We need a small twin-boom crane robot on omni wheels for our own experiments in how a robot picks things up and carries them past obstacles. Each boom has its own hoist and gripper, one working off each end. We'll build about ten a year in the lab, so students must be able to assemble and repair them. Cost is middle of the road: no toys, but nothing exotic either.

The loads are boxes 60 to 110 mm wide, up to 0.5 kg in each gripper. It should pick a box off the floor with its centre 120 mm beyond the wheels, at either end, and put it on a 150 mm ledge. That lift should take no more than 4 s, and the box mustn't swing. For driving, both boxes come in over the base: 750 mm long at most in that state, 500 mm wide, and never higher than 850 mm, because of the frame over our test floor. It should do 0.4 m/s in any direction on a level, dry indoor floor. One person has to lift it, so 12 kg is the ceiling. It must also notice obstacles around it before it hits them.

It runs on the packs we already own: 11.1 V, 3 Ah, 115 x 35 x 24 mm, XT30 plug. A run lasts a quarter of an hour. People will have their hands near it, so don't let the drives push much harder than the job needs, and put a stop button within reach at both ends. Hitting stop must not drop a box.

The designer's answer:

**A box outside the wheels, then inside them**

The awkward demand is that the same gripper works 120 mm beyond the wheels and then travels over the base. A fixed boom would reach, but the robot would stay about a metre long, against 750 mm allowed. A single swinging arm draws in, but its head tilts with it, over 40° between reaching out and driving, and wants a levelling drive.

I take a driven parallelogram. Two equal links of 343 mm stand on pivots 400 mm apart, under a 400 mm top link, so the platform stays level without a motor. At 37.5° the right hoist hangs 407 mm from the centre; the left one, at 39°, hangs at 388. The wheels end at 250, so the overhangs are 157 and 138 mm.

The base is an open portal, not a deck with a mast, so that a box can come in between the top rails. With the hoist up, the jaw tips hang 274 mm below the boom tip. They pass the cross rails, whose top is at 230 mm, with at least 55 mm to spare. The right boom swings outside the legs and the left one inside, so they can pass each other. The portal is 15 mm slotted aluminium profile, sawn and drilled, with braced corners. Students can cut and change it.

Tipping is worst with one loaded boom out. The moving head with its box is about 2.4 kg (an estimate), 249 mm outside the line between the wheels: 0.60 kg m. The other 7.3 kg sits about 158 mm inside that line: 1.15 kg m. That is a factor of 1.9 at rest. Braking within 0.3 s with a boom out isn't in it, and has to be worked out before the robot may drive that way.

**Driving one side without racking the other**

At full reach the head loads its boom with 23.7 N x 272 mm = 6.4 N m. The push rod pulls 91 mm from the foot pivot, so it needs 71 N. I buy a 300 N, 150 mm stroke unit with a self-locking screw and limit its current to 100 N. It needs no brake.

Each boom has one push rod, on one side. The tie bar between the strut tips therefore works as a torque shaft, pressed into both struts on 8 mm squares. Half the moment, 3.2 N m, crosses it. The right bar is 15 mm thick and twists 0.5°, which lets the platform lean about 0.4°. The shorter left bar is 12 mm.

The struts bend and twist, so they are 4 mm 6061 plate, laser cut, reamed and black anodised. The diagonals and top links carry far less and are routed from phenolic laminate. That sheet may be 0.3 mm over its thickness, so the shoulder pins and knee bushes leave room for it. Flanged brass bushes carry the foot and knee pivots; at the boom tips the top links turn straight on the pins and the tie bar's journals.

**A hoist without a string**

A string winch is light, but the box swings each time the robot brakes. A straight push rod with 250 mm stroke would be about 335 mm shut. It would stand about 830 mm high with the boom upright, barely under the limit, and at 28 mm/s it needs 5.4 s for 150 mm, where 4 s are allowed.

Lazy tongs are meant to solve both. The push rod moves the middle crossing, and the lowest one moves twice as far: 125 mm of stroke gives 250 mm of lift at 56 mm/s. The price is double force. Gripper, tongs and box come to about 10.5 N, so the rod needs 21 N; its limit is 43 N. Two 4 mm steel guide rods slide in the middle crosshead and hold the gripper upright. The crossheads are printed in nylon powder, because clamp, stud seats and guides sit in one awkward shape. The tong links are 3 mm laminate.

**Holding the box**

A 6804 bearing carries each gripper, and the wrist servo's spline slides in the spindle, so it takes torque only. Each jaw hangs on two equal fingers and stays nearly upright. Such a linkage has a dead centre when the fingers hang plumb, so a coupler between two cranks, square to the fingers, carries it through.

The jaw servo is limited to 0.24 N m. Through 14:26 teeth and a 48 mm finger that gives 0.24 x 26/14 / 0.048 = 9.3 N, and I count on 8.4 N after friction. Two rubber pads at a friction of 0.6 hold 10 N, against 4.9 N of box. Fingers and bodies are printed nylon, jaws printed PETG, pinions brass.

**Wheels**

Each 100 mm wheel has two rows of eleven rollers, staggered so that one row takes over from the other. Two wheels drive along the robot and two across. A stepper gives 0.45 N m, or 9 N at the floor, so a pair gives 18 N. Moving 13 kg, the 12 kg ceiling and two boxes, at 1 m/s² takes about 16 N with rolling drag. At 570°/s the robot does 0.50 m/s.

The wheel hangs on the motor shaft, its outer row 32 mm from the motor's face. I therefore order the 8 mm shaft, with 4.1 times the bending modulus of the usual 5 mm one. With 88 rollers in a robot, 880 a year, the rubber barrel is the one piece that earns a mould. Most of the rest is sawn, laser cut, milled, turned, routed or printed.

**Stopping without dropping**

A latching stop button sits at each end of the portal, on a yellow plate beside the near leg and below the boom pivot, where a hand needn't pass boom or box. On the platforms, a push of (1.15 - 0.60) / 0.25 = 2.2 kg at full reach would tip the robot. On the legs the push is level and 0.2 m up. The wheels give way at 2 x 0.54 / 0.05 = 22 N, and 22 N x 0.2 m = 4.4 N m is less than the 9.81 x 0.55 = 5.4 N m that tips it. The controller first brakes the wheels; about half a second later a relay cuts wheels, booms and hoists. The lead screws hold their loads, and the jaws are fed ahead of the relay, so they keep their grip. The main switch, a blown main or jaw fuse, or a flat pack does take the grip away. Springs must therefore close the jaws without current, with at least 1.5 x 4.9 / (2 x 0.6) = 6.1 N, as the friction of 0.6 is a guess. The servos open against them, and add only the rest of the grip. The springs must give their 6.1 N on a 60 mm box, yet with the jaws wide open no more than the 8.4 N that the servos can overcome. A spring that even, in the room around the fingers, has to be worked out.

The board hangs inside the near top rail under a clear guard, the battery in a cradle on the far one. Hoist and gripper leads climb a diagonal, pass the knee in a loop and follow the top link. The gripper lead then goes down the tongs, clipped to the links. The jaw leads lie in a rolling loop that allows 90° of wrist each way.

**Building it**

Legs and long rails are fitted out flat on the bench, because the slot nuts go in from open ends. Then come portal, wheels, board and guard, boom anchors, booms and push rods. Grippers and tongs are finished on the bench. Each set of tongs goes up onto its push rod as a unit and is held by one pin and one clamp screw, which is also how it comes off for repair, once the gripper lead is unplugged and unclipped.

**Check**

- Reach beyond the wheels, 120 mm: met, 138 mm at the shorter end.
- Ledge, 150 mm: met, the jaw tips rise to 190 mm at full reach.
- Lift in 4 s: met on rated speed, 2.7 s.
- No swing: not shown. The guides keep the box from hanging free, but how far it sways under braking, through their play and the bend of the 4 mm rods with the hoist down, has to be worked out and then tested.
- Box width 60 to 110 mm: met, the jaws go from about 48 to 123 mm.
- 0.5 kg in each gripper: met on paper, with a factor of two in the grip and 1.4 in the boom drive; friction, and the weight that covers and springs add to the boom, to be tested.
- Driving length 750 mm: met, about 540 mm with the right boom at 90° and the left one at 80°. With both at 75° a wide box would stick out by up to 30 mm past the wheels. At these angles it reaches 388 - 343 x (cos 39° - cos 80°) + 55 = 236 mm at most, against the wheels' 250, so "over the base" is met too. The box centres are 135 + 181 = 316 mm apart, and the left top links lie 343 x (1 - sin 80°) = 5 mm under the right platform. The controller therefore keeps the right boom the steeper one whenever both are in.
- Width 500 mm: met, 434 mm.
- Height 850 mm: met, 741 mm with a boom upright.
- Speed 0.4 m/s: met, 0.50 m/s.
- Mass 12 kg: met so far. My budget is 9.2 kg, but adding up the pieces gives nearer 10.5 kg. Covers, springs, added sensors and any ballast may weigh 1.5 kg at most.
- Quarter of an hour: 8 A uses 2 Ah of the pack's 3 Ah; to be tested.
- Packs already owned: they fit, as the cradle's well is 116 mm long and 25 mm deep, with a bay for the XT30 plug. They must give 11 A with everything stalled; the buyer has yet to confirm that.
- Stop at both ends, box held: met, as the jaws stay fed. A grip without any current: missed, for want of the springs.
- Ten a year, built and repaired in the lab: met mostly by screws, pins and clips, with one mould; bushes, studs and the tie bar are press fits and need a small press, and the motor brackets' ribs are TIG welded.
- Gentle drives: missed. The limits are 1.4 and 2 times the need, but the links are open. With a boom upright its rod pulls 133 mm from the foot pivot, so a finger 25 mm from that pivot could see 100 x 133 / 25 = 530 N. Covers must keep fingers out of boom and tong links; their shape has to be worked out, and they add mass.
- Seeing obstacles: missed. There are eight range sensors, to be tested, but at the sides there are gaps closer than about 0.4 m, at the ends closer than 140 / tan 30° = 242 mm, and off each corner a wedge of 90 - 60 = 30° is blind at any range. More sensors must close them; how many, and where, has to be worked out. They need new leads as well: each harness has eight cores, and supply, bus and four enable lines take them all.
- Cost: not costed; parts and work must be priced before release.

Four more weak spots stay open. The booms can collide when both are drawn in far, and only the controller keeps them apart: a stop or switch that works without it has to be designed. A hand leaning on a platform at full reach can tip the robot, as the 2.2 kg above shows: a longer wheelbase or ballast has to be worked out. The wheels have no parking brake, which suits level floors only, as in the brief. They have no encoders either, so a slipping wheel goes unnoticed; I must ask the buyer whether the experiments need them.

**Still to do**

The model that follows lacks the covers, jaw springs, extra sensors, a safeguard between the booms and one against tipping. It can't be released without them, nor before tipping and sway under braking are worked out and the cost is known.

design.py (build123d, millimetres) builds the pieces and their assembly, and ends with product, the parts list, where each made piece names the folder of its shop programs. Its other words: bodies: what moves as one, the first standing still; joins: how the copies of a body hold; joints: a tree, each at 0 in the pose drawn; stops: copies that meet at the end of a range; loops: pins that close a linkage; couples: gears, screws, belts and cables; rolls: how it runs on the floor; cables: drawn only; order: each copy with the way it comes from, and how far; show: about six seconds of the product at work; along: threaded on before the wire is fixed; yearly: how many are made in a year; spec: the ratings, loads, sizes and flows of such a product; drives: what moves each axis; tools: tool points with their payload. Part 1 of 3:

FILE: design.py
"""Twin-boom crane robot on four omni wheels, with lazy-tongs hoists and two-jaw grippers."""

from collections import defaultdict
from math import acos, atan2, cos, degrees, pi, radians, sin, sqrt, tan

from build123d import *


CLEAR_M3, CLEAR_M4 = 3.4, 4.5
LEAD_IN = 0.3
PRESS = 0.03  # a bush is this much over its reamed seat
PLAY = 0.04  # a pin is this much under its reamed bush
REAM_OVER = 0.05  # a bush that is pressed into aluminium is reamed this much over, and closes by 0.02
LAMINATE_OVER = 0.3  # phenolic sheet to IEC 60893 may be this much over its thickness

# Portal of 15 x 15 slotted profile, for DIN 562 M3 square nuts
PROFILE, SLOT_W, SLOT_LIP, SLOT_ROOM, SLOT_SIDE, SLOT_DEPTH, CORE_D = 15, 3.4, 1.1, 5.8, 3.2, 4.6, 2.5
HALF = PROFILE / 2
LEG_X, LEG_Y, PORTAL_TOP = 200, 140, 352
RAIL_Z, CROSS_RAIL_Z = PORTAL_TOP - HALF, 222.5
RAIL_L, CROSS_RAIL_L = 2 * LEG_X - PROFILE, 2 * LEG_Y - PROFILE
CROSS_HOLE, CORE_THREAD = 3.2, 12
LONG_SPAN, CROSS_SPAN = 142, 110  # from the corner to each toe of a brace
CLEAT_L, CLEAT_W, CLEAT_FOOT, CLEAT_NOSE, CLEAT_WEB_AT, CLEAT_WEB, CLEAT_HOLE = 58, 8, 5, 16, 40, 3, 51
GUSSET, GUSSET_FOOT, GUSSET_WEB, GUSSET_HOLE, GUSSET_ACCESS = 22, 2.5, 2, 16, 6

# Wheel drives; U is measured along the axle, from the leg's centre
WHEEL_R, ROLLERS, ROLLER_D, ROLLER_L = 50, 11, 14, 16
ROLLER_R = WHEEL_R - ROLLER_D / 2
CORE_OD, CORE_BORE, CORE_L, PIN_D, PIN_L = 5.3, 2.6, 16.6, 2.5, 22
CORE_WAIST, STRETCH = (4.5, 6), 0.2  # the rubber is stretched over its core and grips a waist
DISC_R, DISC_T, NOTCH_W, NOTCH_R, NOTCH_FILLET = 48, 2.5, 17, 35.2, 1.8
GROOVE_L, GROOVE_W = PIN_L + 2, PIN_D + 0.1
RECESS_R, RECESS_DEPTH, HUB_RELIEF_R, HUB_RELIEF_D = (21, 33), 1.6, 14.5, 8  # lightening
ROW_U = (54, 70)
BOLTS, BOLT_R = 6, 16
ROW_PIN, ROW_PIN_R = 2.5, 13.5
HUB_RING, HUB_RING_T, HUB_KEYWAY = 42, 1, (2, 5.5, 5)  # keyway: wide, from the axis, deep
HUB_D, HUB_FLANGE, HUB_U, HUB_END, SET_SCREW_U = 18, 40, 41.5, 74.5, 45
MOTOR, MOTOR_L, MOTOR_CAP, MOTOR_U = 42, 72, 12, 38
MOTOR_PITCH, PILOT_D, SHAFT_D, SHAFT_L, SHAFT_FLAT = 31, 22, 8, 24, 3  # NEMA 17 face, with the 8 mm shaft because the wheel hangs on it
BRACKET_T, BRACKET_W, BRACKET_TOP, BRACKET_LOW, BRACKET_BACK = 2.5, 54, 28, 22, 4
BRACKET_HOLES = [(x, u) for x in (-16, 16) for u in (12, 27)]
RIB_X, RIB_L, RIB_H = 22, 18, 32
FOOT, FOOT_T, FOOT_R = 82, 4, 10
LEG_Z = WHEEL_R + BRACKET_TOP + FOOT_T
LEG_L = PORTAL_TOP - LEG_Z

# Booms
PIVOT_Z, LINK_L, LINK_W, LINK_T, TOP_T, TOP_GAP = 255, 343, 25, 4, 2.5, 7
TOP_L, TOP_W = 2 * LEG_X, TOP_GAP + 2 * TOP_T
SPARE_HOLE, SPARE_AT = 12, 128
BOSS_D, BOSS_OUT, BLOCK_W, BLOCK_WALL, BLOCK_TOP, BLOCK_SCREW = 24, 38.5, 26, 4, 23, 18
PIVOT_D, SHOULDER_L, BUSH_D, BUSH_FLANGE, BUSH_L = 6, 20, 8, 14, 6.6
SLEEVE_D, SLEEVE_L, SLEEVE_STEP = 10, 24, SHOULDER_L - TOP_GAP  # seat of an ISO 7379 shoulder screw
BUSH_LIP = (BUSH_L - LINK_T) / 2
HEAD_D, HEAD_T = 13, 2
KNEE_D, KNEE_BUSH, PIN_THREAD, PIN_RELIEF, PIN_SOCKET, PIN_WASHER = 8, 10, 10, 1.2, 3, 1.2
PIN_SHOULDER = {"boom_pin": TOP_W, "tip_pin": (TOP_W - LINK_T) / 2 - PIN_WASHER + LAMINATE_OVER}
TIE_D = {"right": 15, "left": 12}  # the right one lies under its platform
TIE_JOURNAL, TIE_SQUARE, TIE_PRESS, TIE_THREAD = 11, 8, 0.04, 11
SQUARE_L, JOURNAL_L = LINK_T - 0.2, (TOP_W - LINK_T) / 2 + 0.2
LINK_Y = {"right": LEG_Y + BOSS_OUT + TOP_GAP / 2, "left": LEG_Y - BOSS_OUT - TOP_GAP / 2}
BOOM_ANGLE = {"right": 37.5, "left": 39}
ANCHOR_Z = {"right": 340, "left": 317}
DECK = {"right": (4, 120), "left": (18, 137)}  # the platform's edges, back from the tip
HOIST_BACK = {"right": 65, "left": 79}
DECK_T, DECK_R, DECK_SLOT = 5, 12, (90, 38, 12)  # slot: y, length, width
DECK_POCKET, DECK_RIM, DECK_LEAD = 3.7, 6, (0, 45, 18)  # pockets below, and a hole that passes a 5-way JST PH plug
DECK_BAYS = {"right": [(20, 80), (100, 174)], "left": [(20, 89)]}
BAR_L, BAR_H, BAR_BACK, BAR_UP, BAR_SIDE = 76, 12, 75, 30, 18  # cleat between the top links

# Push rods and their clevises
TUBE_D, ROD_D, CAN_D, CAN_X, GEARBOX, CAN_END, ROD_NUT_AT, ROD_NUT = 27, 15, 26, 28, (10, 24), 94, 30, 10
BOOM_TUBE, BOOM_SHUT, BOOM_STROKE, EYE_D, EYE_END = 227, 307, 150, 5, 7
HOIST_TUBE, HOIST_SHUT, HOIST_STROKE = 196, 210, 125
CASE_SEAM = 0.8
FORK_GAP, FORK_T, FORK_BUSH, FORK_PITCH, FORK_WEB = 18.5, 2.5, 7, 28, (44, 8)
FORK_W = FORK_GAP + 2 * FORK_T
PACKING_T = 3  # the packing leaves room for the pin's clip
ANCHOR_PIN, ANCHOR_LINE, ANCHOR_SCREWS = 50, 11, (-FORK_PITCH, 0)
ANCHOR_CHEEK = [(11, 0), (11, 57), (-8, 57), (-39, 33), (-39, 0)]
CLEVIS_PIN, CLEVIS_LINE, CLEVIS_SCREWS, CLEVIS_AT = 27, 12, (-FORK_PITCH / 2, FORK_PITCH / 2), 132
CLEVIS_CHEEK = [(32, 0), (32, 24), (9, 35), (-16, 35), (-32, 24), (-32, 0)]

# Hoists; heights are measured from the top link's pins
TONG_L, TONG_W, TONG_T, TIER, TONG_PIN, TONG_BUSH = 94, 14, 3, 35, 4, 6
TONG_X = sqrt(TONG_L**2 - (TIER / 2) ** 2)
TONG_FLANGE, TONG_LIP, TONG_LAYER, TONG_FLOAT = 8, 0.8, 4, 0.1  # the bushes' flanges part the layers
STUD_SEAT, TONG_GROOVE = (5, 9), (3.2, 0.65)  # across and long; the groove takes a DIN 6799 clip
ROD_EYE, SOCKET_TOP = 13, 20  # the push rod's pin and the top of its socket, over the middle crossing
TOP_CROSSING = -52
HEAD_X, HEAD_Y, HEAD_H, HEAD_DECK = 84, 74, 14, 3
GUIDE_X, GUIDE_D, GUIDE_L, GUIDE_BUSH_D, GUIDE_BUSH_L, GUIDE_WAY = 31, 4, 162, 7, 18, 7  # the rods end 8 under the motor
COLLAR_W, COLLAR_BACK, COLLAR_H, COLLAR_HOLE, COLLAR_SCREW, SLIT = 32, 25, 20, 12, 19.5, 2
PINCH_X, PINCH_Z, PINCH_W = -21.5, 8, 14  # a driver reaches the screw over the folded links
CARRIER_LOW, CARRIER_T, CARRIER_SPIGOT = 10, 4, 1
SPLITTER, LEAD_GRIP = (29, 14), (33, 30)

# Wrists and grippers
RING_D, RING_T, RING_SCREW_R, SPINDLE_SCREW = 62, 9.5, 25, 6.5
BEARING, BEARING_SEAT, SPINDLE_SPIGOT = (20, 32, 7), 32.01, 1.5  # 6804 in an H7 seat
LOOP_R, LOOP_DEPTH, LEAD_WAY, RING_WAY, PALM_WAY = (18, 29), 3, 8.5, (23.5, -30), (17, -11)  # way of the jaw leads and their plugs
LINER_D, LINER_HOLE = 10.3, 10.8
SERVO_L, SERVO_W, SERVO_H, SERVO_END, SERVO_BOSS, SERVO_TAB, SERVO_PITCH = 23, 12, 27, 6, 4, 8, 28
SERVO_HOLES = [SERVO_L / 2 - SERVO_END + s * SERVO_PITCH / 2 for s in (-1, 1)]
SPLINE_TEETH, SPLINE_D, SPLINE_ROOT, SPLINE_L, SPLINE_GAP, SPLINE_SLIDE = 21, 4.8, 4.4, 4, 0.5, 0.05  # 21T micro servo spline
PALM_TOP, PALM_T, PALM_X, PALM_Y, CHEEK_T, CHEEK_SCREW = 9.5, 4, 46, 52, 4, (14, 3)
PALM_DISC, PALM_DISC_T, CHEEK_DOWEL, DOWEL_D, DOWEL_L = 60, 1.8, (20, 3), 2, 8
CHEEK_TOP = PALM_TOP - PALM_DISC_T - 0.2
CHEEK = [(0, -14), (38, -14), (52, 1), (41, 14), (27, CHEEK_TOP), (0, CHEEK_TOP)]
FINGER_X, FINGER_PITCH, FINGER_L, FINGER_OPEN, FINGER_SHUT = 31, 30, 48, 32, -15
FINGER_PIN, UPPER_HUB, LOWER_HUB, ARM_W, ARM_Y, PADDLE_Y = 3, 14, 10, 12, (22, 25.5), 15.5
CRANK_R, CRANK_Y, CRANK_EYE, COUPLER_W, COUPLER_T = 18, (3, PADDLE_Y), 9, 8, 3
MODULE, PINION_Z, SECTOR_Z, GEAR_W, BACKLASH = 1, 14, 26, 9, 0.1
PINION_JOURNAL, PINION_L = 8, 12.5
PINION_X = FINGER_X - sqrt((MODULE * (PINION_Z + SECTOR_Z) / 2) ** 2 - (FINGER_PITCH / 2) ** 2)
SERVO_WALL, BACK_WALL = (-2, 2.5), (16, 19)
JAW_W, JAW_H, JAW_T, JAW_OUT, JAW_TOP, LUG_R, PAD_T, PAD_H = 60, 80, 4, 8.5, 6, 7.5, 2, 35
TOE_IN = 2  # degrees; play and spring of the fingers bring the pad flat under a grip

# Electrics, behind the rails and on the legs
BOARD_L, BOARD_W, BOARD_T, BOARD_X, BOARD_Z, STANDOFF, TRAY_T = 250, 36, 1.6, -46, 331, 5, 2
BOARD_POSTS, BOARD_SCREWS = [(x, y) for x in (-121, 121) for y in (-13.5, 13.5)], [(-38, 0), (38, 0)]
BOARD_HOLES = BOARD_POSTS + BOARD_SCREWS
SOCKETS = {
    "battery": (-117.5, 0), "left gripper": (-66, -11), "right gripper": (-48, -11),
    "left hoist": (-25.5, -13.5), "left boom": (-8.5, -13.5), "right boom": (8.5, -13.5), "right hoist": (25.5, -13.5),
    "right stop": (36.5, -13.5), "left stop": (44, -13.5),
    "far right": (55.5, -13.5), "near right": (71, -13.5), "far left": (86.5, -13.5), "near left": (102, -13.5),
    "right sensors": (22, 13.5), "left sensors": (35, 13.5), "start": (-27, 13.5), "radio": (-38, 13.5),
}
TRAY_SCREWS = (-113, 0, 113)
POST_L, POST_THREAD = 20, 6
GUARD_X, GUARD_W, GUARD_D, GUARD_T, GUARD_BEND = (-170, 146), 42, 25.5, 1, 1.5  # ends, width and depth inside, sheet, inner radius
APRON_X, APRON_Y, APRON_RELIEF = 127, -39, 2
VENT, VENT_PITCH, VENTS, VENT_X = (40, 7), (46, 10), (6, 2), -14
P_CLIP_D, P_CLIP_ARM, P_CLIP_W, P_CLIP_T, RAIL_CLIPS, LEG_CLIP_Z = 16, 19, 10, 1, (118, 156), 286
LANE_Y, LANE_H, LANE_PITCH, LAYER_PITCH = -3, 14.8, 3.3, 3.5  # middle of the bundle over the board, and the places in it
GRIPPER_LEAD, BUTTON_WIRE = 4, 1.3
SENSOR_LEAD, SENSOR_BRANCH = 3, 2.5  # four and three twisted pairs of 0.05 mm2
BATTERY = (115, 35, 24)
CRADLE_X, CRADLE_L, CRADLE_H, CRADLE_D, CRADLE_WALL, CRADLE_EAR = 40, 200, 42, 29, 2, 4
CRADLE_SCREWS = (-CRADLE_L / 2 - 6, CRADLE_L / 2 + 6)
BATTERY_X, PLUG_X, PLUG_BAY, FUSE_X, SWITCH_X, START_X, CRADLE_TOP = 40, -33, 26, -56, -73, -90, -5
PANEL_Y, PANEL_Z = -8, 15.5
START_D, START_BACK, ROCKER, ROCKER_BACK, FUSE_HOLDER, FUSE_BACK = 12, 18, (19, 12.7), 17.1, (18, 10), 27
PACK_TOP = CRADLE_TOP - CRADLE_H + CRADLE_WALL + BATTERY[1]
FINGER_NOTCH, STRAP_X, STRAP_W, STRAP_T = (24, 20), 70, 20, 1.2
STOP_D, STOP_KEY, STOP_BACK = 16, (2, 8.6), 26  # IEC 60947-5-1 hole; key: across, from the axis; depth over the tabs
STOP_Z, STOP_IN, STOP_W, STOP_T, STOP_SCREW = 198, 25, 28, 2.5, 9  # plate on each near leg; the button sits inward of the leg's middle
SENSOR_HOLE, SIDE_SENSOR_Z, END_SENSOR_Z, FOOT_SENSOR, RADIO_X = 11, 121, 160, (-29.5, -21), 97
LINK_LANE, TOP_LANE, CROSS_TIES = 8, 5, (-106, -18.5, 18.5)
DECK_LANE, DECK_CLIPS = 21, (126, 54)  # back from the tip, and y: under the right platform the leads cross ahead of the left boom's knee

UP = (Align.CENTER, Align.CENTER, Align.MIN)
X, Y, Z = Vector(1, 0, 0), Vector(0, 1, 0), Vector(0, 0, 1)


def polar(r, angle):
    return Vector(r * cos(radians(angle)), r * sin(radians(angle)), 0)


def boss(d, length, at=(0, 0, 0), along=Z, mode=Mode.ADD):
    with Locations(Plane(origin=at, z_dir=along)):
        Cylinder(d / 2, length, align=UP, mode=mode)


def hole(d, depth, at=(0, 0, 0), along=Z):
    boss(d, depth, at, along, Mode.SUBTRACT)


def lead_in(d, at=(0, 0, 0), along=Z, size=LEAD_IN):
    with Locations(Plane(origin=at, z_dir=along)):
        Cone(d / 2 + size, d / 2, size, align=UP, mode=Mode.SUBTRACT)


def block(xs, ys, zs, mode=Mode.ADD):
    with Locations((sum(xs) / 2, sum(ys) / 2, sum(zs) / 2)):
        Box(abs(xs[1] - xs[0]), abs(ys[1] - ys[0]), abs(zs[1] - zs[0]), mode=mode)


def pocket(xs, ys, zs):
    block(xs, ys, zs, Mode.SUBTRACT)


def span(size):
    return (-size / 2, size / 2)


def outline(points, plane=Plane.XY):
    """A closed polygon as a sketch, whichever way round its points run."""
    area = sum(a[0] * b[1] - b[0] * a[1] for a, b in zip(points, points[1:] + points[:1]))
    with BuildSketch(plane) as sketch:
        Polygon(*(points if area > 0 else points[::-1]), align=None)
    return sketch.sketch


def turned(points):
    """Revolves an outline of (diameter, z) about Z."""
    revolve(outline([(d / 2, z) for d, z in points], Plane.XZ), Axis.Z)


def teeth(count, numbers, plane=Plane.XY, facing=0):
    """Involute spur teeth of 20 degrees; fewer numbers than count give a sector."""
    pitch = MODULE * count / 2
    base, root, tip = pitch * cos(radians(20)), pitch - 1.25 * MODULE, pitch + MODULE
    roll = lambda r: tan(acos(base / r)) - acos(base / r)
    half = lambda r: degrees((pi * MODULE / 2 - BACKLASH) / (2 * pitch) + roll(pitch) - roll(r))
    radii = [base + (tip - base) * k / 5 for k in range(6)]
    with BuildSketch(plane) as sketch:
        with BuildLine():
            feet = []
            for angle in [facing + 360 * n / count for n in numbers]:
                for s in (-1, 1):
                    feet.append(polar(root, angle + s * half(base)))
                    Line(feet[-1], polar(base, angle + s * half(base)))
                    Spline(*[polar(r, angle + s * half(r)) for r in radii])
                ThreePointArc(*[polar(tip, angle + s * half(tip)) for s in (-1, 0, 1)])
            for a, b in zip(feet[1::2], feet[2::2]):
                Line(a, b)
            Polyline(feet[-1], *([Vector()] if len(numbers) < count else []), feet[0])
        make_face()
    return sketch.sketch


# ---------------------------------------------------------------- portal

def profile_points():
    flank = [(HALF, SLOT_W / 2), (HALF - SLOT_LIP, SLOT_W / 2), (HALF - SLOT_LIP, SLOT_ROOM / 2), (HALF - SLOT_SIDE, SLOT_ROOM / 2), (HALF - SLOT_DEPTH, SLOT_W / 2)]
    side = [(HALF, 0.6 - HALF)] + [(x, -y) for x, y in flank] + flank[::-1] + [(HALF, HALF - 0.6)]
    return [(x * c - y * s, x * s + y * c) for c, s in ((1, 0), (0, 1), (-1, 0), (0, -1)) for x, y in side]


def profile(start, length):
    extrude(outline(profile_points(), Plane.XY.offset(start)), length)
    hole(CORE_D, length, (0, 0, start))


def heel(brace_span):
    """From the corner to where the brace's inner face meets leg and rail."""
    return brace_span - PROFILE * sqrt(2)


def brace_hole(brace_span):
    return heel(brace_span) / sqrt(2) - CLEAT_HOLE


def rail_holes(length, brace_span):
    return (heel(brace_span) - CLEAT_HOLE, length - heel(brace_span) + CLEAT_HOLE)


LEG_HOLES = [(way, z - LEG_Z) for way, rail, reach in ((X, RAIL_Z, LONG_SPAN), (Y, CROSS_RAIL_Z, CROSS_SPAN)) for z in (rail, rail - HALF - heel(reach) + CLEAT_HOLE)]
LEG_HOLES += [(Y, z + up - LEG_Z) for z in ANCHOR_Z.values() for up in ANCHOR_SCREWS]  # any leg takes either anchor


def make_leg():
    with BuildPart() as leg:
        profile(0, LEG_L)
        hole(3, CORE_THREAD)
        for way, z in LEG_HOLES:
            hole(CROSS_HOLE, PROFILE, Z * z - way * HALF, way)
    return leg.part


def rail(length, brace_span):
    with BuildPart() as part:
        profile(0, length)
        hole(3, CORE_THREAD)
        hole(3, CORE_THREAD, (0, 0, length), -Z)
        for z in rail_holes(length, brace_span):
            hole(CROSS_HOLE, PROFILE, (-HALF, 0, z), X)
    return part.part


def make_long_rail():
    return rail(RAIL_L, LONG_SPAN)


def make_cross_rail():
    return rail(CROSS_RAIL_L, CROSS_SPAN)


def brace(brace_span):
    long, short = brace_span / sqrt(2), heel(brace_span) / sqrt(2)
    with BuildPart() as part:
        profile(-long, 2 * long)
        mitres = outline([(-HALF - 1, -long - 1), (HALF + 1, 1 - short), (HALF + 1, short - 1), (-HALF - 1, long + 1)], Plane.XZ)
        extrude(mitres, PROFILE, both=True, mode=Mode.INTERSECT)
        for z in span(2 * brace_hole(brace_span)):
            hole(CROSS_HOLE, PROFILE, (-HALF, 0, z), X)
    return part.part


def make_long_brace():
    return brace(LONG_SPAN)


def make_cross_brace():
    return brace(CROSS_SPAN)


CLEAT_SCREWS = [(polar(CLEAT_HOLE, s * 22.5) + Z * CLEAT_W / 2, polar(1, s * 112.5)) for s in (-1, 1)]


def make_brace_cleat():
    """An A-shaped connector for the 45 degree corner beside a brace."""
    nose, toe = polar(CLEAT_NOSE, 22.5), polar(CLEAT_L, 22.5)
    tip, apex, web = toe + polar(CLEAT_FOOT, -67.5), CLEAT_FOOT / sin(radians(22.5)), CLEAT_WEB_AT + CLEAT_WEB
    inner = lambda x: (x - apex) * tan(radians(22.5))
    side = [(nose.X, nose.Y), (toe.X, toe.Y), (tip.X, tip.Y), (web, inner(web))]
    with BuildPart() as cleat:
        with BuildSketch() as sketch:
            add(outline(side + [(x, -y) for x, y in side[::-1]]))
            window = nose.X + 5
            add(outline([(x, s * inner(x)) for x, s in ((window, 1), (window, -1), (CLEAT_WEB_AT, -1), (CLEAT_WEB_AT, 1))]), mode=Mode.SUBTRACT)
            fillet(sketch.vertices().filter_by_position(Axis.X, window - 1, web + 1), 2.2)
        extrude(amount=CLEAT_W)
        for at, out in CLEAT_SCREWS:
            hole(3, CLEAT_FOOT + 1, at + out * 0.5, -out)
    return cleat.part


def gusset_points():
    inner = GUSSET - GUSSET_WEB * sqrt(2)
    return [(0, 0), (GUSSET, 0), (GUSSET, GUSSET_FOOT), (GUSSET_FOOT, GUSSET), (0, GUSSET)], [(GUSSET_FOOT, GUSSET_FOOT), (inner - 1, GUSSET_FOOT), (inner - 1, GUSSET_FOOT + 1), (GUSSET_FOOT + 1, inner - 1), (GUSSET_FOOT, inner - 1)]


def make_foot_gusset():
    outer, window = gusset_points()
    with BuildPart() as gusset:
        extrude(outline(outer), HALF, both=True)
        extrude(outline(window), HALF, both=True, mode=Mode.SUBTRACT)
        for along, across in ((X, Y), (Y, X)):
            hole(CLEAR_M3, GUSSET_FOOT, across * GUSSET_HOLE, along)
            hole(GUSSET_ACCESS, GUSSET, across * GUSSET_HOLE + along * GUSSET_FOOT, along)
    return gusset.part


def make_pivot_block():
    """A saddle on the leg, open toward the brace, with a boss for each boom."""
    with BuildPart() as saddle:
        block(span(BLOCK_W), span(PROFILE + 2 * BLOCK_WALL), (-BOSS_D / 2 - 1, BLOCK_TOP))
        fillet(saddle.edges().filter_by(Axis.Y), 2)
        boss(BOSS_D, 2 * BOSS_OUT, -Y * BOSS_OUT, Y)
        pocket((-BLOCK_W, HALF), span(PROFILE + 0.1), span(4 * BLOCK_TOP))
        for way in (Y, -Y):
            hole(SLEEVE_D, SLEEVE_L, way * BOSS_OUT, -way)
            lead_in(SLEEVE_D, way * BOSS_OUT, -way, 0.5)
            hole(CLEAR_M3, PROFILE, Z * BLOCK_SCREW, way)
        hole(CLEAR_M3, BLOCK_W, Z * (LEG_HOLES[1][1] + LEG_Z - PIVOT_Z), X)
    return saddle.part


def pivot_sleeve_outline():
    d = SLEEVE_D + 2 * PRESS
    return [(0, -SLEEVE_L), (d - 1, -SLEEVE_L), (d, 1 - SLEEVE_L), (d, 0), (0, 0)]


def make_pivot_sleeve():
    """Knurled into the pivot block. The foot screw's shoulder is tightened against the step"""
    with BuildPart() as part:
        turned(pivot_sleeve_outline())
        hole(5, SLEEVE_L, along=-Z)
        hole(PIVOT_D, SLEEVE_STEP, along=-Z)
        lead_in(PIVOT_D, along=-Z)
    return part.part


# ---------------------------------------------------------------- wheel drives

GUSSET_SIDES = (X, -X, Y)
FOOT_TAPS = BRACKET_HOLES + [(x * (HALF + GUSSET_HOLE), y * (HALF + GUSSET_HOLE)) for x, y in ((1, 0), (0, 1), (-1, 0), (0, -1))]
FOOT_TAPS += [(FOOT_SENSOR[0], FOOT_SENSOR[1] + u) for u in span(2 * SENSOR_HOLE)]
MOTOR_HOLES = [(x, y) for x in span(MOTOR_PITCH) for y in span(MOTOR_PITCH)]


def make_motor_plate():
    with BuildPart() as plate:
        with BuildSketch():
            RectangleRounded(FOOT, FOOT, FOOT_R)
            Circle(CLEAR_M3 / 2, mode=Mode.SUBTRACT)
            with Locations(*FOOT_TAPS):
                Circle(1.5, mode=Mode.SUBTRACT)
        extrude(amount=FOOT_T)
    return plate.part


def make_motor_bracket():
    """A bent angle; the motor's face lies on z = 0, its axis on Z."""
    t, back = BRACKET_T, BRACKET_BACK - MOTOR_U
    with BuildPart() as bracket:
        extrude(outline([(-BRACKET_LOW, 0), (BRACKET_TOP - t, 0), (BRACKET_TOP - t, back), (BRACKET_TOP, back), (BRACKET_TOP, t), (-BRACKET_LOW, t)], Plane.YZ), BRACKET_W / 2, both=True)
        fillet(bracket.edges().filter_by(Axis.X).sort_by_distance((0, BRACKET_TOP - t, 0))[0], t)
        fillet(bracket.edges().filter_by(Axis.X).sort_by_distance((0, BRACKET_TOP, t))[0], 2 * t)
        hole(PILOT_D + 0.3, t)
        for x, y in MOTOR_HOLES:
            hole(CLEAR_M3, t, (x, y, 0))
        for x, u in BRACKET_HOLES:
            hole(CLEAR_M3, t, (x, BRACKET_TOP, u - MOTOR_U), -Y)
    return bracket.part


def make_bracket_rib():
    with BuildPart() as rib:
        extrude(outline([(3, 0), (RIB_L, 0), (RIB_L, 3), (3, RIB_H), (0, RIB_H), (0, 3)]), BRACKET_T)
    return rib.part


def hub_outline():
    d, c, a, b = HUB_D - PLAY, 0.5, ROW_U[0] + DISC_T - HUB_U, ROW_U[1] - DISC_T - HUB_U
    end = HUB_END - HUB_U
    return [(0, 0), (d - 2 * c, 0), (d, c), (d, a), (HUB_FLANGE - 2 * c, a), (HUB_FLANGE, a + c), (HUB_FLANGE, b - c), (HUB_FLANGE - 2 * c, b), (d, b), (d, end - c), (d - 2 * c, end), (0, end)]


def make_hub():
    end, (width, reach, depth) = HUB_END - HUB_U, HUB_KEYWAY
    with BuildPart() as hub:
        turned(hub_outline())
        hole(SHAFT_D, end)
        lead_in(SHAFT_D)
        pocket((0, reach), span(width), (end - depth, end))
        with PolarLocations(BOLT_R, BOLTS):
            Hole(CLEAR_M4 / 2)
        with PolarLocations(HUB_RELIEF_R, BOLTS, 180 / BOLTS):
            Hole(HUB_RELIEF_D / 2)
        hole(4, HUB_D, Z * (SET_SCREW_U - HUB_U), Y)
    return hub.part


ROW_PINS = [polar(ROW_PIN_R, 360 * (k + 0.5) / BOLTS) for k in range(BOLTS)]


def make_hub_ring():
    """One washer for the six bolts; a punch reaches the rows' spring pins through its small holes."""
    with BuildPart() as ring:
        with BuildSketch():
            Circle(HUB_RING / 2)
            Circle(HUB_D / 2 + 0.15, mode=Mode.SUBTRACT)
            with PolarLocations(BOLT_R, BOLTS):
                Circle(CLEAR_M4 / 2, mode=Mode.SUBTRACT)
            with Locations(*ROW_PINS):
                Circle(ROW_PIN / 2, mode=Mode.SUBTRACT)
        extrude(amount=HUB_RING_T)
    return ring.part


def wheel_plate_sketch():
    with BuildSketch() as sketch:
        Circle(DISC_R)
        with PolarLocations(NOTCH_R + 10, ROLLERS):
            RectangleRounded(20, NOTCH_W, NOTCH_FILLET, mode=Mode.SUBTRACT)
    return sketch.sketch


def make_wheel_plate():
    """Half of a row; the grooves in its top face trap the roller pins, and spring pins clock and join the halves."""
    with BuildPart() as plate:
        extrude(wheel_plate_sketch(), -DISC_T)
        Hole(HUB_D / 2)
        with PolarLocations(BOLT_R, BOLTS):
            Hole(CLEAR_M4 / 2)
        with Locations(*ROW_PINS):
            Hole(ROW_PIN / 2)
        with BuildSketch():
            with PolarLocations(ROLLER_R, ROLLERS):
                RectangleRounded(GROOVE_W, GROOVE_L, PIN_D / 2)
        extrude(amount=-GROOVE_W / 2, mode=Mode.SUBTRACT)
        with BuildSketch():
            Circle(RECESS_R[1])
            Circle(RECESS_R[0], mode=Mode.SUBTRACT)
        extrude(amount=-RECESS_DEPTH, mode=Mode.SUBTRACT)
    return plate.part


def core_flank(length, under=0):
    """The core's outside from the top down, with the waist that keeps the rubber from walking along it."""
    d, waist, half = CORE_OD - under, CORE_WAIST[0] - under, CORE_WAIST[1] / 2
    return [(d, length / 2), (d, half), (waist, half), (waist, -half), (d, -half), (d, -length / 2)]


def make_roller():
    end = sqrt(WHEEL_R**2 - (ROLLER_L / 2) ** 2) - ROLLER_R
    with BuildPart() as roller:
        with BuildSketch(Plane.XZ) as sketch:
            with BuildLine():
                Polyline((end, ROLLER_L / 2), *[(d / 2, z) for d, z in core_flank(ROLLER_L, STRETCH)], (end, -ROLLER_L / 2))
                ThreePointArc((end, -ROLLER_L / 2), (ROLLER_D / 2, 0), (end, ROLLER_L / 2))
            make_face()
            chamfer(sketch.vertices().group_by(Axis.X)[-1], 0.5)
        revolve(axis=Axis.Z)
    return roller.part


def roller_core_outline():
    top = CORE_L / 2
    return [(CORE_BORE, top), (CORE_OD - LEAD_IN, top), (CORE_OD, top - LEAD_IN), *core_flank(CORE_L)[1:], (CORE_BORE, -top)]


def make_roller_core():
    with BuildPart() as core:
        turned(roller_core_outline())
    return core.part


def sleeve_outline(d, bore, length, flange=0, lip=0):
    """A bush from z = 0 up, with a lead-in at its top; a flange lies below z = 0."""
    foot = [(bore, -lip), (flange, -lip), (flange, 0)] if flange else [(bore, 0)]
    return foot + [(d, 0), (d, length - LEAD_IN), (d - LEAD_IN, length), (bore, length)]


SLEEVES = {
    "boom_bush": (BUSH_D + PRESS, PIVOT_D + REAM_OVER, BUSH_L - BUSH_LIP, BUSH_FLANGE, BUSH_LIP),
    "knee_bush": (KNEE_BUSH + PRESS, KNEE_D, BUSH_L - BUSH_LIP - LAMINATE_OVER, BUSH_FLANGE, BUSH_LIP),
    "fork_bush": (FORK_BUSH + PRESS, EYE_D + REAM_OVER, FORK_T, 10, 1),
    "tong_bush": (TONG_BUSH + PRESS, TONG_PIN, TONG_T, TONG_FLANGE, TONG_LIP),
    "guide_bush": (GUIDE_BUSH_D + 2 * PRESS, GUIDE_D + 0.05, GUIDE_BUSH_L, 10, 1),
}


def sleeve(name):
    with BuildPart() as part:
        turned(sleeve_outline(*SLEEVES[name]))
    return part.part


# ---------------------------------------------------------------- booms

def flat_link(start, end, width, thickness, holes):
    with BuildPart() as link:
        with BuildSketch():
            with Locations(((start + end) / 2, 0)):
                SlotCenterToCenter(end - start, width)
            for x, d in holes:
                with Locations((x, 0)):
                    Circle(d / 2, mode=Mode.SUBTRACT)
        extrude(amount=thickness)
    return link.part


FOOT_HOLES = [(0, BUSH_D), (SPARE_AT, SPARE_HOLE), (LINK_L - SPARE_AT, SPARE_HOLE)]
LINK_HOLES = FOOT_HOLES + [(LINK_L, KNEE_BUSH)]
CLEVIS_HOLES = [(CLEVIS_AT + x, CLEAR_M3) for x in CLEVIS_SCREWS]
TOP_HOLES = [(0, KNEE_D), (TOP_L, KNEE_D)]


def make_boom_link():
    return flat_link(0, LINK_L, LINK_W, LINK_T, LINK_HOLES)


def strut(holes):
    with BuildPart() as link:
        add(flat_link(0, LINK_L, LINK_W, LINK_T, holes))
        pocket([LINK_L + x for x in span(TIE_SQUARE)], span(TIE_SQUARE), (0, LINK_T))  # for the tie bar
    return link.part


def make_boom_strut():
    return strut(FOOT_HOLES)


def make_drive_link():
    return strut(FOOT_HOLES + CLEVIS_HOLES)


def make_top_link():
    return flat_link(0, TOP_L, LINK_W, TOP_T, TOP_HOLES)


def make_boom_bush():
    return sleeve("boom_bush")


def make_knee_bush():
    return sleeve("knee_bush")


def shoulder_pin_outline(name):
    d, seat = KNEE_D - PLAY, -PIN_SHOULDER[name]
    end = seat - PIN_THREAD
    return [(0, end), (3.8, end), (5, end + 0.6), (5, seat), (d - 2 * LEAD_IN, seat), (d, seat + LEAD_IN), (d, 0), (HEAD_D, 0), (HEAD_D, HEAD_T - 0.5), (HEAD_D - 1, HEAD_T), (0, HEAD_T)]


def shoulder_pin(name):
    """Flat-headed, with an M5 end; its shoulder is tightened on a steel washer."""
    seat = -PIN_SHOULDER[name]
    with BuildPart() as pin:
        turned(shoulder_pin_outline(name))
        revolve(outline([(1.9, seat), (3, seat), (3, seat - PIN_RELIEF), (1.9, seat - PIN_RELIEF)], Plane.XZ), Axis.Z, mode=Mode.SUBTRACT)
        with BuildSketch(Plane.XY.offset(HEAD_T)):
            RegularPolygon(PIN_SOCKET / 2, 6, major_radius=False)  # key socket
        extrude(amount=-2, mode=Mode.SUBTRACT)
        hole(PIN_SOCKET, 3, Z * HEAD_T, -Z)
    return pin.part


def make_boom_pin():
    return shoulder_pin("boom_pin")


def make_tip_pin():
    return shoulder_pin("tip_pin")


def tie_outline(side):
    """From the tie bar's end to its body."""
    seat, d = LINK_Y[side] - LINK_T / 2, TIE_JOURNAL - PLAY
    return [(0, seat + SQUARE_L), (d - 2, seat + SQUARE_L), (d, seat + SQUARE_L - 0.5), (d, seat - JOURNAL_L), (TIE_D[side], seat - JOURNAL_L)]


def tie_bar(side):
    """The boom's torque shaft: pressed into both struts on squares, it carries the drive to the far one."""
    half, seat = tie_outline(side), LINK_Y[side] - LINK_T / 2
    with BuildPart() as bar:
        turned(half + [(d, -z) for d, z in half[::-1]])
        with BuildSketch(Plane.XY.offset(seat), Plane.XY.offset(-seat - SQUARE_L)):
            Circle(TIE_JOURNAL)
            Rectangle(TIE_SQUARE + TIE_PRESS, TIE_SQUARE + TIE_PRESS, mode=Mode.SUBTRACT)
        extrude(amount=SQUARE_L, mode=Mode.SUBTRACT)
        for out in (Z, -Z):
            hole(5, TIE_THREAD, out * (seat + SQUARE_L), -out)
    return bar.part


def make_long_tie_bar():
    return tie_bar("right")


def make_short_tie_bar():
    return tie_bar("left")


def deck_spot(side, x, y):
    """A place that is measured from the hoist, in the platform's own frame: there the tip lies at x = 0."""
    s = 1 if side == "right" else -1
    return (s * x - HOIST_BACK[side], s * y)


def deck_holes(side):
    """Tapped holes, drilled ones, and milled ones with their diameters."""
    taps = [(dx - BAR_BACK, y) for dx in span(2 * BAR_UP) for y in span(2 * LINK_Y[side])]
    drilled = [deck_spot(side, x, -COLLAR_HOLE) for x in span(2 * COLLAR_HOLE)]
    milled = [(0, 0, TUBE_D + 0.5), (-GUIDE_X, 0, GUIDE_WAY), (GUIDE_X, 0, GUIDE_WAY), DECK_LEAD]
    return taps, drilled, [(*deck_spot(side, x, y), d) for x, y, d in milled]


def deck_sketch(side):
    front, back = DECK[side]
    with BuildSketch() as sketch:
        with Locations((-(front + back) / 2, 0)):
            RectangleRounded(back - front, 2 * LINK_Y[side] + TOP_W, DECK_R)
        if side == "right":
            y, length, width = DECK_SLOT
            with Locations((-back, -y), (-back, y)):
                SlotOverall(2 * length, width, mode=Mode.SUBTRACT)
    return sketch.sketch


def deck_bays(side):
    front, back = DECK[side]
    return [(-(front + back) / 2, s * (a + b) / 2, back - front - 2 * DECK_RIM, b - a) for a, b in DECK_BAYS[side] for s in (-1, 1)]


def platform(side):
    taps, drilled, milled = deck_holes(side)
    with BuildPart() as deck:
        extrude(deck_sketch(side), DECK_T)
        with BuildSketch():
            for x, y, length, width in deck_bays(side):
                with Locations((x, y)):
                    RectangleRounded(length, width, 8)
        extrude(amount=DECK_POCKET, mode=Mode.SUBTRACT)
        for x, y, d in milled + [(x, y, CLEAR_M3) for x, y in drilled] + [(x, y, 3) for x, y in taps]:
            hole(d, DECK_T, (x, y, 0))
    return deck.part


def make_right_platform():
    return platform("right")


def make_left_platform():
    return platform("left")


def make_platform_cleat():
    with BuildPart() as bar:
        Box(BAR_L, TOP_GAP, BAR_H)
        for s in (-1, 1):
            hole(CLEAR_M3, BAR_H, (s * BAR_UP, 0, -BAR_H / 2))
            hole(3, TOP_GAP, (s * BAR_SIDE, -TOP_GAP / 2, 0), Y)
    return bar.part


INNER_PIVOTS = [(0, KNEE_D), (TOP_L, TIE_JOURNAL)]
INNER_HOLES = [(TOP_L - BAR_BACK + x, (LINK_W - BAR_H) / 2) for x in span(2 * BAR_SIDE)]


def make_inner_top_link():
    with BuildPart() as link:
        add(flat_link(0, TOP_L, LINK_W, TOP_T, INNER_PIVOTS))
        for x, y in INNER_HOLES:
            hole(CLEAR_M3, TOP_T, (x, y, 0))
    return link.part


def fork_cheek(points, pin, screws):
    with BuildPart() as cheek:
        with BuildSketch() as sketch:
            add(outline(points))
            fillet(sketch.vertices(), 1.5)
            with Locations((0, pin)):
                Circle(FORK_BUSH / 2, mode=Mode.SUBTRACT)
            with Locations(*screws):
                Circle(CLEAR_M3 / 2, mode=Mode.SUBTRACT)
        extrude(amount=FORK_T)
    return cheek.part


def make_anchor_cheek():
    return fork_cheek(ANCHOR_CHEEK, ANCHOR_PIN, [(x, ANCHOR_LINE) for x in ANCHOR_SCREWS])


def make_clevis_cheek():
    return fork_cheek(CLEVIS_CHEEK, CLEVIS_PIN, [(x, CLEVIS_LINE) for x in CLEVIS_SCREWS])


def make_fork_bush():
    return sleeve("fork_bush")


def make_fork_web():
    with BuildPart() as web:
        Box(*FORK_WEB, FORK_GAP, align=UP)
        with GridLocations(FORK_PITCH, 0, 2, 1):
            Hole(CLEAR_M3 / 2)
    return web.part


def make_fork_packing():
    with BuildPart() as packing:
        with BuildSketch():
            RectangleRounded(FORK_WEB[0], PROFILE, 1.5)
            with GridLocations(FORK_PITCH, 0, 2, 1):
                Circle(CLEAR_M3 / 2, mode=Mode.SUBTRACT)
        extrude(amount=PACKING_T)
    return packing.part


# Headed pins for DIN 6799 clips: diameter, head, grip up to the groove, length, groove diameter, groove width
PINS = {
    "clevis_pin": (EYE_D, 8, FORK_W + 0.5, FORK_W + 2.3, 3.2, 0.65),
    "lug_pin": (FINGER_PIN, 5, JAW_W / 2 - ARM_Y[0] + 0.2, JAW_W / 2 - ARM_Y[0] + 2, 2.3, 0.65),
    "crank_pin": (FINGER_PIN, 5, CRANK_Y[1] - CRANK_Y[0] + 0.2, CRANK_Y[1] - CRANK_Y[0] + 2, 2.3, 0.65),
}
PIN_HEAD = 1
# Ground shafts with a clip at each end: diameter, grip between the grooves, groove diameter, groove width
SHAFTS = {
    "long_finger_pin": (FINGER_PIN, JAW_W + 0.8, 2.3, 0.65),
    "hub_pin": (FINGER_PIN, PADDLE_Y + BACK_WALL[1] + 0.8, 2.3, 0.65),
}
SHAFT_END = 2


def shaft_outline(name):
    d, grip, *_ = SHAFTS[name]
    end = grip / 2 + SHAFT_END
    half = [(d - PLAY, end - LEAD_IN), (d - PLAY - 2 * LEAD_IN, end), (0, end)]
    return [(size, -z) for size, z in half[::-1]] + half


def clip_shaft(name):
    d, grip, groove, width = SHAFTS[name]
    with BuildPart() as shaft:
        turned(shaft_outline(name))
        with BuildSketch(Plane.XZ):
            with Locations(*[((groove + d) / 2, z) for z in span(grip + width)]):
                Rectangle(d, width)
        revolve(axis=Axis.Z, mode=Mode.SUBTRACT)
    return shaft.part


def pin_outline(name):
    d, head, _, length, *_ = PINS[name]
    return [(0, -length), (d - PLAY - 2 * LEAD_IN, -length), (d - PLAY, LEAD_IN - length), (d - PLAY, 0), (head, 0), (head, PIN_HEAD), (0, PIN_HEAD)]


def clip_pin(name):
    d, _, grip, _, groove, width = PINS[name]
    with BuildPart() as pin:
        turned(pin_outline(name))
        with BuildSketch(Plane.XZ):
            with Locations((groove / 2, -grip)):
                Rectangle(d, width, align=(Align.MIN, Align.MAX))
        revolve(axis=Axis.Z, mode=Mode.SUBTRACT)
    return pin.part


def make_clevis_pin():
    return clip_pin("clevis_pin")


# ---------------------------------------------------------------- hoists

def collar_sketch():
    with BuildSketch() as sketch:
        with Locations((0, (COLLAR_BACK - COLLAR_W / 2) / 2)):
            RectangleRounded(COLLAR_W, COLLAR_BACK + COLLAR_W / 2, 2)
    return sketch.sketch


def make_tube_collar():
    with BuildPart() as collar:
        extrude(collar_sketch(), COLLAR_H)
        hole(TUBE_D, COLLAR_H)
        lead_in(TUBE_D, Z * COLLAR_H, -Z)
        pocket(span(SLIT), (0, COLLAR_BACK), (0, COLLAR_H))
        hole(CLEAR_M4, COLLAR_W, (0, COLLAR_SCREW, COLLAR_H / 2), -X)
        hole(4, COLLAR_W, (0, COLLAR_SCREW, COLLAR_H / 2), X)
        for x in span(2 * COLLAR_HOLE):
            hole(3, 7, (x, -COLLAR_HOLE, 0))
    return collar.part


def head_deck(z, thickness, windows=True):
    with BuildSketch(Plane.XY.offset(z)) as sketch:
        RectangleRounded(HEAD_X, HEAD_Y - 6, 6)
        if windows:
            with GridLocations(52, 43, 2, 2):
                RectangleRounded(22, 15, 4, mode=Mode.SUBTRACT)
    extrude(sketch.sketch, thickness)


ARM_END = HEAD_Y / 2 - PIN_HEAD  # the studs' collars lie on this face


def stud_seats():
    for out in (Y, -Y):
        hole(STUD_SEAT[0], STUD_SEAT[1] + 1, out * ARM_END, -out)

def make_top_crosshead():
    """Clamps on the push rod's nose, and carries the top crossing on z = 0."""
    low, top, nose = -HEAD_H / 2 - 4, PINCH_Z + 4.5, HOIST_SHUT + ROD_EYE - HOIST_TUBE - TIER
    with BuildPart() as head:
        head_deck(low, HEAD_DECK)
        boss(TUBE_D + 9, top - low, Z * low)
        block(span(12), span(2 * ARM_END), (low, HEAD_H / 2))
        block((PINCH_X - 4.5, 0), span(PINCH_W), (low, top))
        hole(TUBE_D, 2 * HEAD_H, Z * nose)
        lead_in(TUBE_D, Z * top, -Z, 0.8)
        hole(ROD_D + 3, HEAD_H, Z * low)
        pocket((-HEAD_X, 0), span(SLIT), span(3 * HEAD_H))
        hole(CLEAR_M3, PINCH_W, (PINCH_X, -PINCH_W / 2, PINCH_Z), Y)
        for x in span(2 * GUIDE_X):
            hole(GUIDE_WAY, HEAD_H, (x, 0, low))
            lead_in(GUIDE_WAY, (x, 0, low), Z, 1)
        stud_seats()
    return head.part


GUIDE_BUSH_Z = -18


def make_middle_crosshead():
    """Pinned to the rod's eye above the crossing; it guides the carrier's rods."""
    low = -HEAD_H / 2
    with BuildPart() as head:
        head_deck(low, HEAD_DECK)
        boss(ROD_D + 6, SOCKET_TOP - low, Z * low)
        block(span(10), span(FORK_W), (low, SOCKET_TOP))
        block(span(10), span(2 * ARM_END), span(HEAD_H))
        block(span(2 * GUIDE_X), span(6), (low, GUIDE_BUSH_Z + GUIDE_BUSH_L))
        for x in span(2 * GUIDE_X):
            boss(13, GUIDE_BUSH_L, (x, 0, GUIDE_BUSH_Z))
            hole(GUIDE_BUSH_D, GUIDE_BUSH_L, (x, 0, GUIDE_BUSH_Z))
        hole(ROD_D + 0.4, SOCKET_TOP, Z * (ROD_EYE - EYE_END - 0.2))
        hole(ROD_D - 3, SOCKET_TOP, Z * low)
        lead_in(ROD_D + 0.4, Z * SOCKET_TOP, -Z, 0.8)
        hole(EYE_D, FORK_W, (0, -FORK_W / 2, ROD_EYE), Y)
        stud_seats()
    return head.part


GUIDE_SEAT, GUIDE_POST, SPINDLE_LIP = -6, 10, 1.5
BEARING_Z = -CARRIER_LOW - CARRIER_SPIGOT
WRIST_SERVO_Z = BEARING_Z + SPINDLE_LIP + SPLINE_GAP
RING_SCREWS = [polar(RING_SCREW_R, angle) for angle in (60, 120, 240, 300)]
RING_WAYS = [polar(*RING_WAY) * s for s in (1, -1)]


def make_carrier():
    """Hangs on the lowest crossing, z = 0, and holds guide rods, wrist servo and swivel ring."""
    low = -CARRIER_LOW
    with BuildPart() as carrier:
        head_deck(low, CARRIER_T, windows=False)
        for s in (-1, 1):
            block(span(12), (s * (ARM_END - STUD_SEAT[1] - 1), s * ARM_END), (low, 6))
            boss(12, GUIDE_POST - low, (s * GUIDE_X, 0, low))
            hole(GUIDE_D - 2 * PRESS, GUIDE_POST - GUIDE_SEAT, (s * GUIDE_X, 0, GUIDE_SEAT))
        stud_seats()
        for y in SERVO_HOLES:
            block(span(SERVO_W), (y - 2.3, y + 2.3), (low, WRIST_SERVO_Z + SERVO_TAB))
            hole(1.7, 6, (0, y, WRIST_SERVO_Z + SERVO_TAB), -Z)
        boss(BEARING[1] - 0.1, CARRIER_SPIGOT, Z * BEARING_Z)  # centres the ring and shuts in its bearing
        for at in RING_SCREWS:
            hole(CLEAR_M3, CARRIER_T, at + Z * low)
        for at in RING_WAYS:  # liners keep the jaw leads off the ring's edges
            boss(LINER_D, RING_T - LOOP_DEPTH, at + Z * low, -Z)
            hole(LEAD_WAY, CARRIER_T + RING_T, at + Z * (low + CARRIER_T), -Z)
        hole(BEARING[1] - 3, SPINDLE_LIP + SPLINE_GAP, Z * BEARING_Z)
        hole(SERVO_W + 0.4, CARRIER_T, Z * low)
        (x, y), deck = LEAD_GRIP, low + CARRIER_T  # two jaws pinch the feed lead
        block((x - 4, x + 4), (y - 3, y + 3), (deck, deck + 6))
        pocket((x - 1.6, x + 1.6), (y - 3, y + 3), (deck + 3, deck + 6))
        hole(GRIPPER_LEAD, 6, (x, y - 3, deck + 3), Y)
    return carrier.part


def make_long_tong_link():
    return flat_link(-TONG_L, TONG_L, TONG_W, TONG_T, [(x, TONG_BUSH) for x in (-TONG_L, 0, TONG_L)])


def make_short_tong_link():
    return flat_link(0, TONG_L, TONG_W, TONG_T, [(x, TONG_BUSH) for x in (0, TONG_L)])


def make_tong_bush():
    return sleeve("tong_bush")


# From the face that each is pressed against to its clip's groove, for two links of the thickest sheet
TONG_STACK = 2 * (TONG_T + LAMINATE_OVER) + TONG_LIP + TONG_FLOAT
TONG_GRIPS = {"tong_pin": TONG_STACK, "tong_stud": PIN_HEAD + TONG_LIP + TONG_STACK}


def tong_pivot_outline(name):
    """From the tip down: the journal, then the seat and head of a knuckle's pin, or the collar and shank of a crossing's stud."""
    d, tip = TONG_PIN - PLAY, TONG_GRIPS[name] + SHAFT_END
    journal = [(0, tip), (d - 2 * LEAD_IN, tip), (d, tip - LEAD_IN)]
    if name == "tong_pin":
        seat, step = TONG_BUSH + PRESS, TONG_T + TONG_FLOAT
        return journal + [(d, step), (seat - LEAD_IN, step), (seat, step - LEAD_IN), (seat, 0), (TONG_FLANGE, 0), (TONG_FLANGE, -PIN_HEAD), (0, -PIN_HEAD)]
    seat, end = STUD_SEAT[0] + 2 * PRESS, -STUD_SEAT[1]
    return journal + [(d, PIN_HEAD), (TONG_FLANGE, PIN_HEAD), (TONG_FLANGE, 0), (seat, 0), (seat, end + 1), (seat - 1, end), (0, end)]


def tong_pivot(name):
    groove, width = TONG_GROOVE
    with BuildPart() as pivot:
        turned(tong_pivot_outline(name))
        with BuildSketch(Plane.XZ):
            with Locations((groove / 2, TONG_GRIPS[name])):
                Rectangle(TONG_PIN, width, align=Align.MIN)
        revolve(axis=Axis.Z, mode=Mode.SUBTRACT)
    return pivot.part


def make_tong_pin():
    """Pressed into an inner link from behind; the outer link turns on it."""
    return tong_pivot("tong_pin")


def make_tong_stud():
    """Knurled into a crosshead; both links of a crossing turn on it."""
    return tong_pivot("tong_stud")


def make_guide_bush():
    """Knurled outside, to hold in nylon."""
    return sleeve("guide_bush")


def guide_rod_outline():
    return [(0, 0), (GUIDE_D - 1, 0), (GUIDE_D, 1), (GUIDE_D, GUIDE_L - 1), (GUIDE_D - 2 * LEAD_IN, GUIDE_L), (0, GUIDE_L)]


def make_guide_rod():
    """Knurled at its foot, to hold in nylon. Its blunt tip rises with 16 N at most, which is 180 N/cm2."""
    with BuildPart() as rod:
        turned(guide_rod_outline())
    return rod.part


# ---------------------------------------------------------------- wrists and grippers

def make_swivel_ring():
    """Seat of the 6804 bearing; the carrier lies on z = 0. The jaw leads roll in the groove below."""
    _, seat, width = BEARING
    with BuildPart() as ring:
        boss(RING_D, RING_T, along=-Z)
        chamfer(ring.edges().filter_by(GeomType.CIRCLE), 0.5)
        hole(BEARING_SEAT, CARRIER_SPIGOT + width, along=-Z)
        lead_in(BEARING_SEAT, along=-Z)
        hole(seat - 3, RING_T, along=-Z)
        with BuildSketch(Plane.XY.offset(-RING_T)):
            Circle(LOOP_R[1])
            Circle(LOOP_R[0], mode=Mode.SUBTRACT)
        extrude(amount=LOOP_DEPTH, mode=Mode.SUBTRACT)
        for at in RING_SCREWS:
            hole(3, RING_T, at, -Z)
        for at in RING_WAYS:
            hole(LINER_HOLE, RING_T, at, -Z)
    return ring.part


def spline_points(over=0):
    return [tuple(polar(((SPLINE_ROOT if k % 2 else SPLINE_D) + over) / 2, 180 * k / SPLINE_TEETH))[:2] for k in range(2 * SPLINE_TEETH)]


def spindle_outline():
    d, spigot, low = BEARING[0] + 0.01, BEARING[0] - 0.1, -BEARING[2] - SPINDLE_SPIGOT
    return [(0, low), (spigot - 2 * LEAD_IN, low), (spigot, low + LEAD_IN), (spigot, -BEARING[2]), (d, LEAD_IN - BEARING[2]), (d, 0), (23, 0), (23, SPINDLE_LIP), (0, SPINDLE_LIP)]


def make_spindle():
    """The servo's spline slides in it, and so takes torque only."""
    with BuildPart() as spindle:
        turned(spindle_outline())
        extrude(outline(spline_points(SPLINE_SLIDE)), RING_T, both=True, mode=Mode.SUBTRACT)
        with Locations((0, -SPINDLE_SCREW), (0, SPINDLE_SCREW)):
            Hole(1.5)
    return spindle.part


PALM_BOSS = RING_T - CARRIER_SPIGOT - BEARING[2] + 1


def make_gripper_body():
    """The upper finger pivots lie on z = 0. Each half has a servo wall and a back wall."""
    under, mid = PALM_TOP - PALM_T, -FINGER_PITCH / 2
    wall = [(5, under + 1), (23, under + 1), (23, -4), (29, -12), (31, -25), (31, -35.5), (25, -38.5), (10, -38.5), (5, -24)]
    back = wall[:6] + [(22, -28), (5, -24)]
    with BuildPart() as half:
        for points, (a, b) in ((wall, SERVO_WALL), (back, BACK_WALL)):
            extrude(outline(points, Plane.XZ.offset(-b)), b - a)
            boss(11, b - a, (FINGER_X, a, -FINGER_PITCH), Y)
        hole(FINGER_PIN, PALM_Y, (FINGER_X, SERVO_WALL[0], -FINGER_PITCH), Y)
        hole(PINION_JOURNAL, PALM_Y, (PINION_X, BACK_WALL[0], mid), Y)
        pocket([PINION_X + x for x in span(SERVO_W + 0.4)], SERVO_WALL, (mid + SERVO_END + 0.2, mid + SERVO_END - SERVO_L - 0.2))
        for along in SERVO_HOLES:
            hole(1.7, SERVO_WALL[1] - SERVO_WALL[0], (PINION_X, SERVO_WALL[0], mid - along), Y)
        for s in (-1, 1):
            block((s * (CHEEK_SCREW[0] - 4), s * PALM_X / 2), (BACK_WALL[0], PALM_Y / 2), (CHEEK_SCREW[1] - 4, under + 1))
            hole(2.3, PALM_Y / 2 - BACK_WALL[0], (s * CHEEK_SCREW[0], PALM_Y / 2, CHEEK_SCREW[1]), -Y)
            hole(DOWEL_D, DOWEL_L - CHEEK_T, (s * CHEEK_DOWEL[0], PALM_Y / 2, CHEEK_DOWEL[1]), -Y)
    with BuildPart() as body:
        block(span(PALM_X), span(PALM_Y), (under, PALM_TOP))
        boss(PALM_DISC, PALM_DISC_T, Z * PALM_TOP, -Z)  # floor of the swivel ring's groove, broken only by the jaw leads' two holes
        boss(23, PALM_BOSS, Z * PALM_TOP)
        hole(BEARING[0], SPINDLE_SPIGOT, Z * (PALM_TOP + PALM_BOSS), -Z)
        with PolarLocations(0, 2):
            add(half.part)
        for s in (-1, 1):
            hole(CLEAR_M3, 10, (0, s * SPINDLE_SCREW, under))
            hole(LEAD_WAY, PALM_T, Vector(PALM_WAY) * s + Z * under)
    return body.part


def make_gripper_cheek():
    with BuildPart() as cheek:
        with BuildSketch() as sketch:
            add(outline(CHEEK[1:-1] + [(-x, z) for x, z in CHEEK[-2:0:-1]]))
            fillet(sketch.vertices(), 3)
            for (x, z), d in (((FINGER_X, 0), FINGER_PIN), (CHEEK_DOWEL, DOWEL_D), (CHEEK_SCREW, CLEAR_M3)):
                with Locations((-x, z), (x, z)):
                    Circle(d / 2, mode=Mode.SUBTRACT)
        extrude(amount=CHEEK_T)
    return cheek.part


MESH = degrees(atan2(FINGER_PITCH / 2, FINGER_X - PINION_X))  # slope of the line from the pinion to the lower pivot


def sector():
    """Teeth of the lower finger, timed to a pinion with a tooth along +X while the jaw is open."""
    pitch = 360 / SECTOR_Z
    gap = 180 - MESH * (1 + PINION_Z / SECTOR_Z) - FINGER_OPEN
    middle = round((180 - MESH - (FINGER_OPEN + FINGER_SHUT) / 2 - gap) / pitch)
    return teeth(SECTOR_Z, range(middle - 3, middle + 3), Plane.XZ.offset(-PADDLE_Y), gap + pitch / 2)


FINGER_PINS = [(0, 0), (0, -FINGER_L), (CRANK_R, 0)]
COUPLER_HOLES = [(0, FINGER_PIN), (FINGER_PITCH, FINGER_PIN)]


def crank_and_pin_holes(hub):
    """A forked crank, square to the finger. The coupler between two of them keeps the jaw upright where the fingers hang plumb"""
    extrude(outline([(0, -hub / 2), (CRANK_R, -CRANK_EYE / 2), (CRANK_R, CRANK_EYE / 2), (0, hub / 2)], Plane.XZ.offset(-CRANK_Y[1])), CRANK_Y[1] - CRANK_Y[0])
    boss(CRANK_EYE, CRANK_Y[1] - CRANK_Y[0], (CRANK_R, CRANK_Y[0], 0), Y)
    pocket((CRANK_R - CRANK_EYE, CRANK_R + CRANK_EYE), [sum(CRANK_Y) / 2 + y for y in span(COUPLER_T + 0.6)], span(hub))
    for x, z in FINGER_PINS:
        hole(FINGER_PIN, JAW_W, (x, -JAW_W / 2, z), Y)


def make_upper_finger():
    """Two arms on one hub, hanging along -Z."""
    with BuildPart() as finger:
        boss(UPPER_HUB, 2 * ARM_Y[1], -Y * ARM_Y[1], Y)
        with BuildSketch(Plane.XZ.offset(ARM_Y[0]), Plane.XZ.offset(-ARM_Y[1])):
            with Locations((0, -FINGER_L / 2)):
                SlotCenterToCenter(FINGER_L, ARM_W, rotation=90)
        extrude(amount=ARM_Y[1] - ARM_Y[0])
        crank_and_pin_holes(UPPER_HUB - 2)
    return finger.part
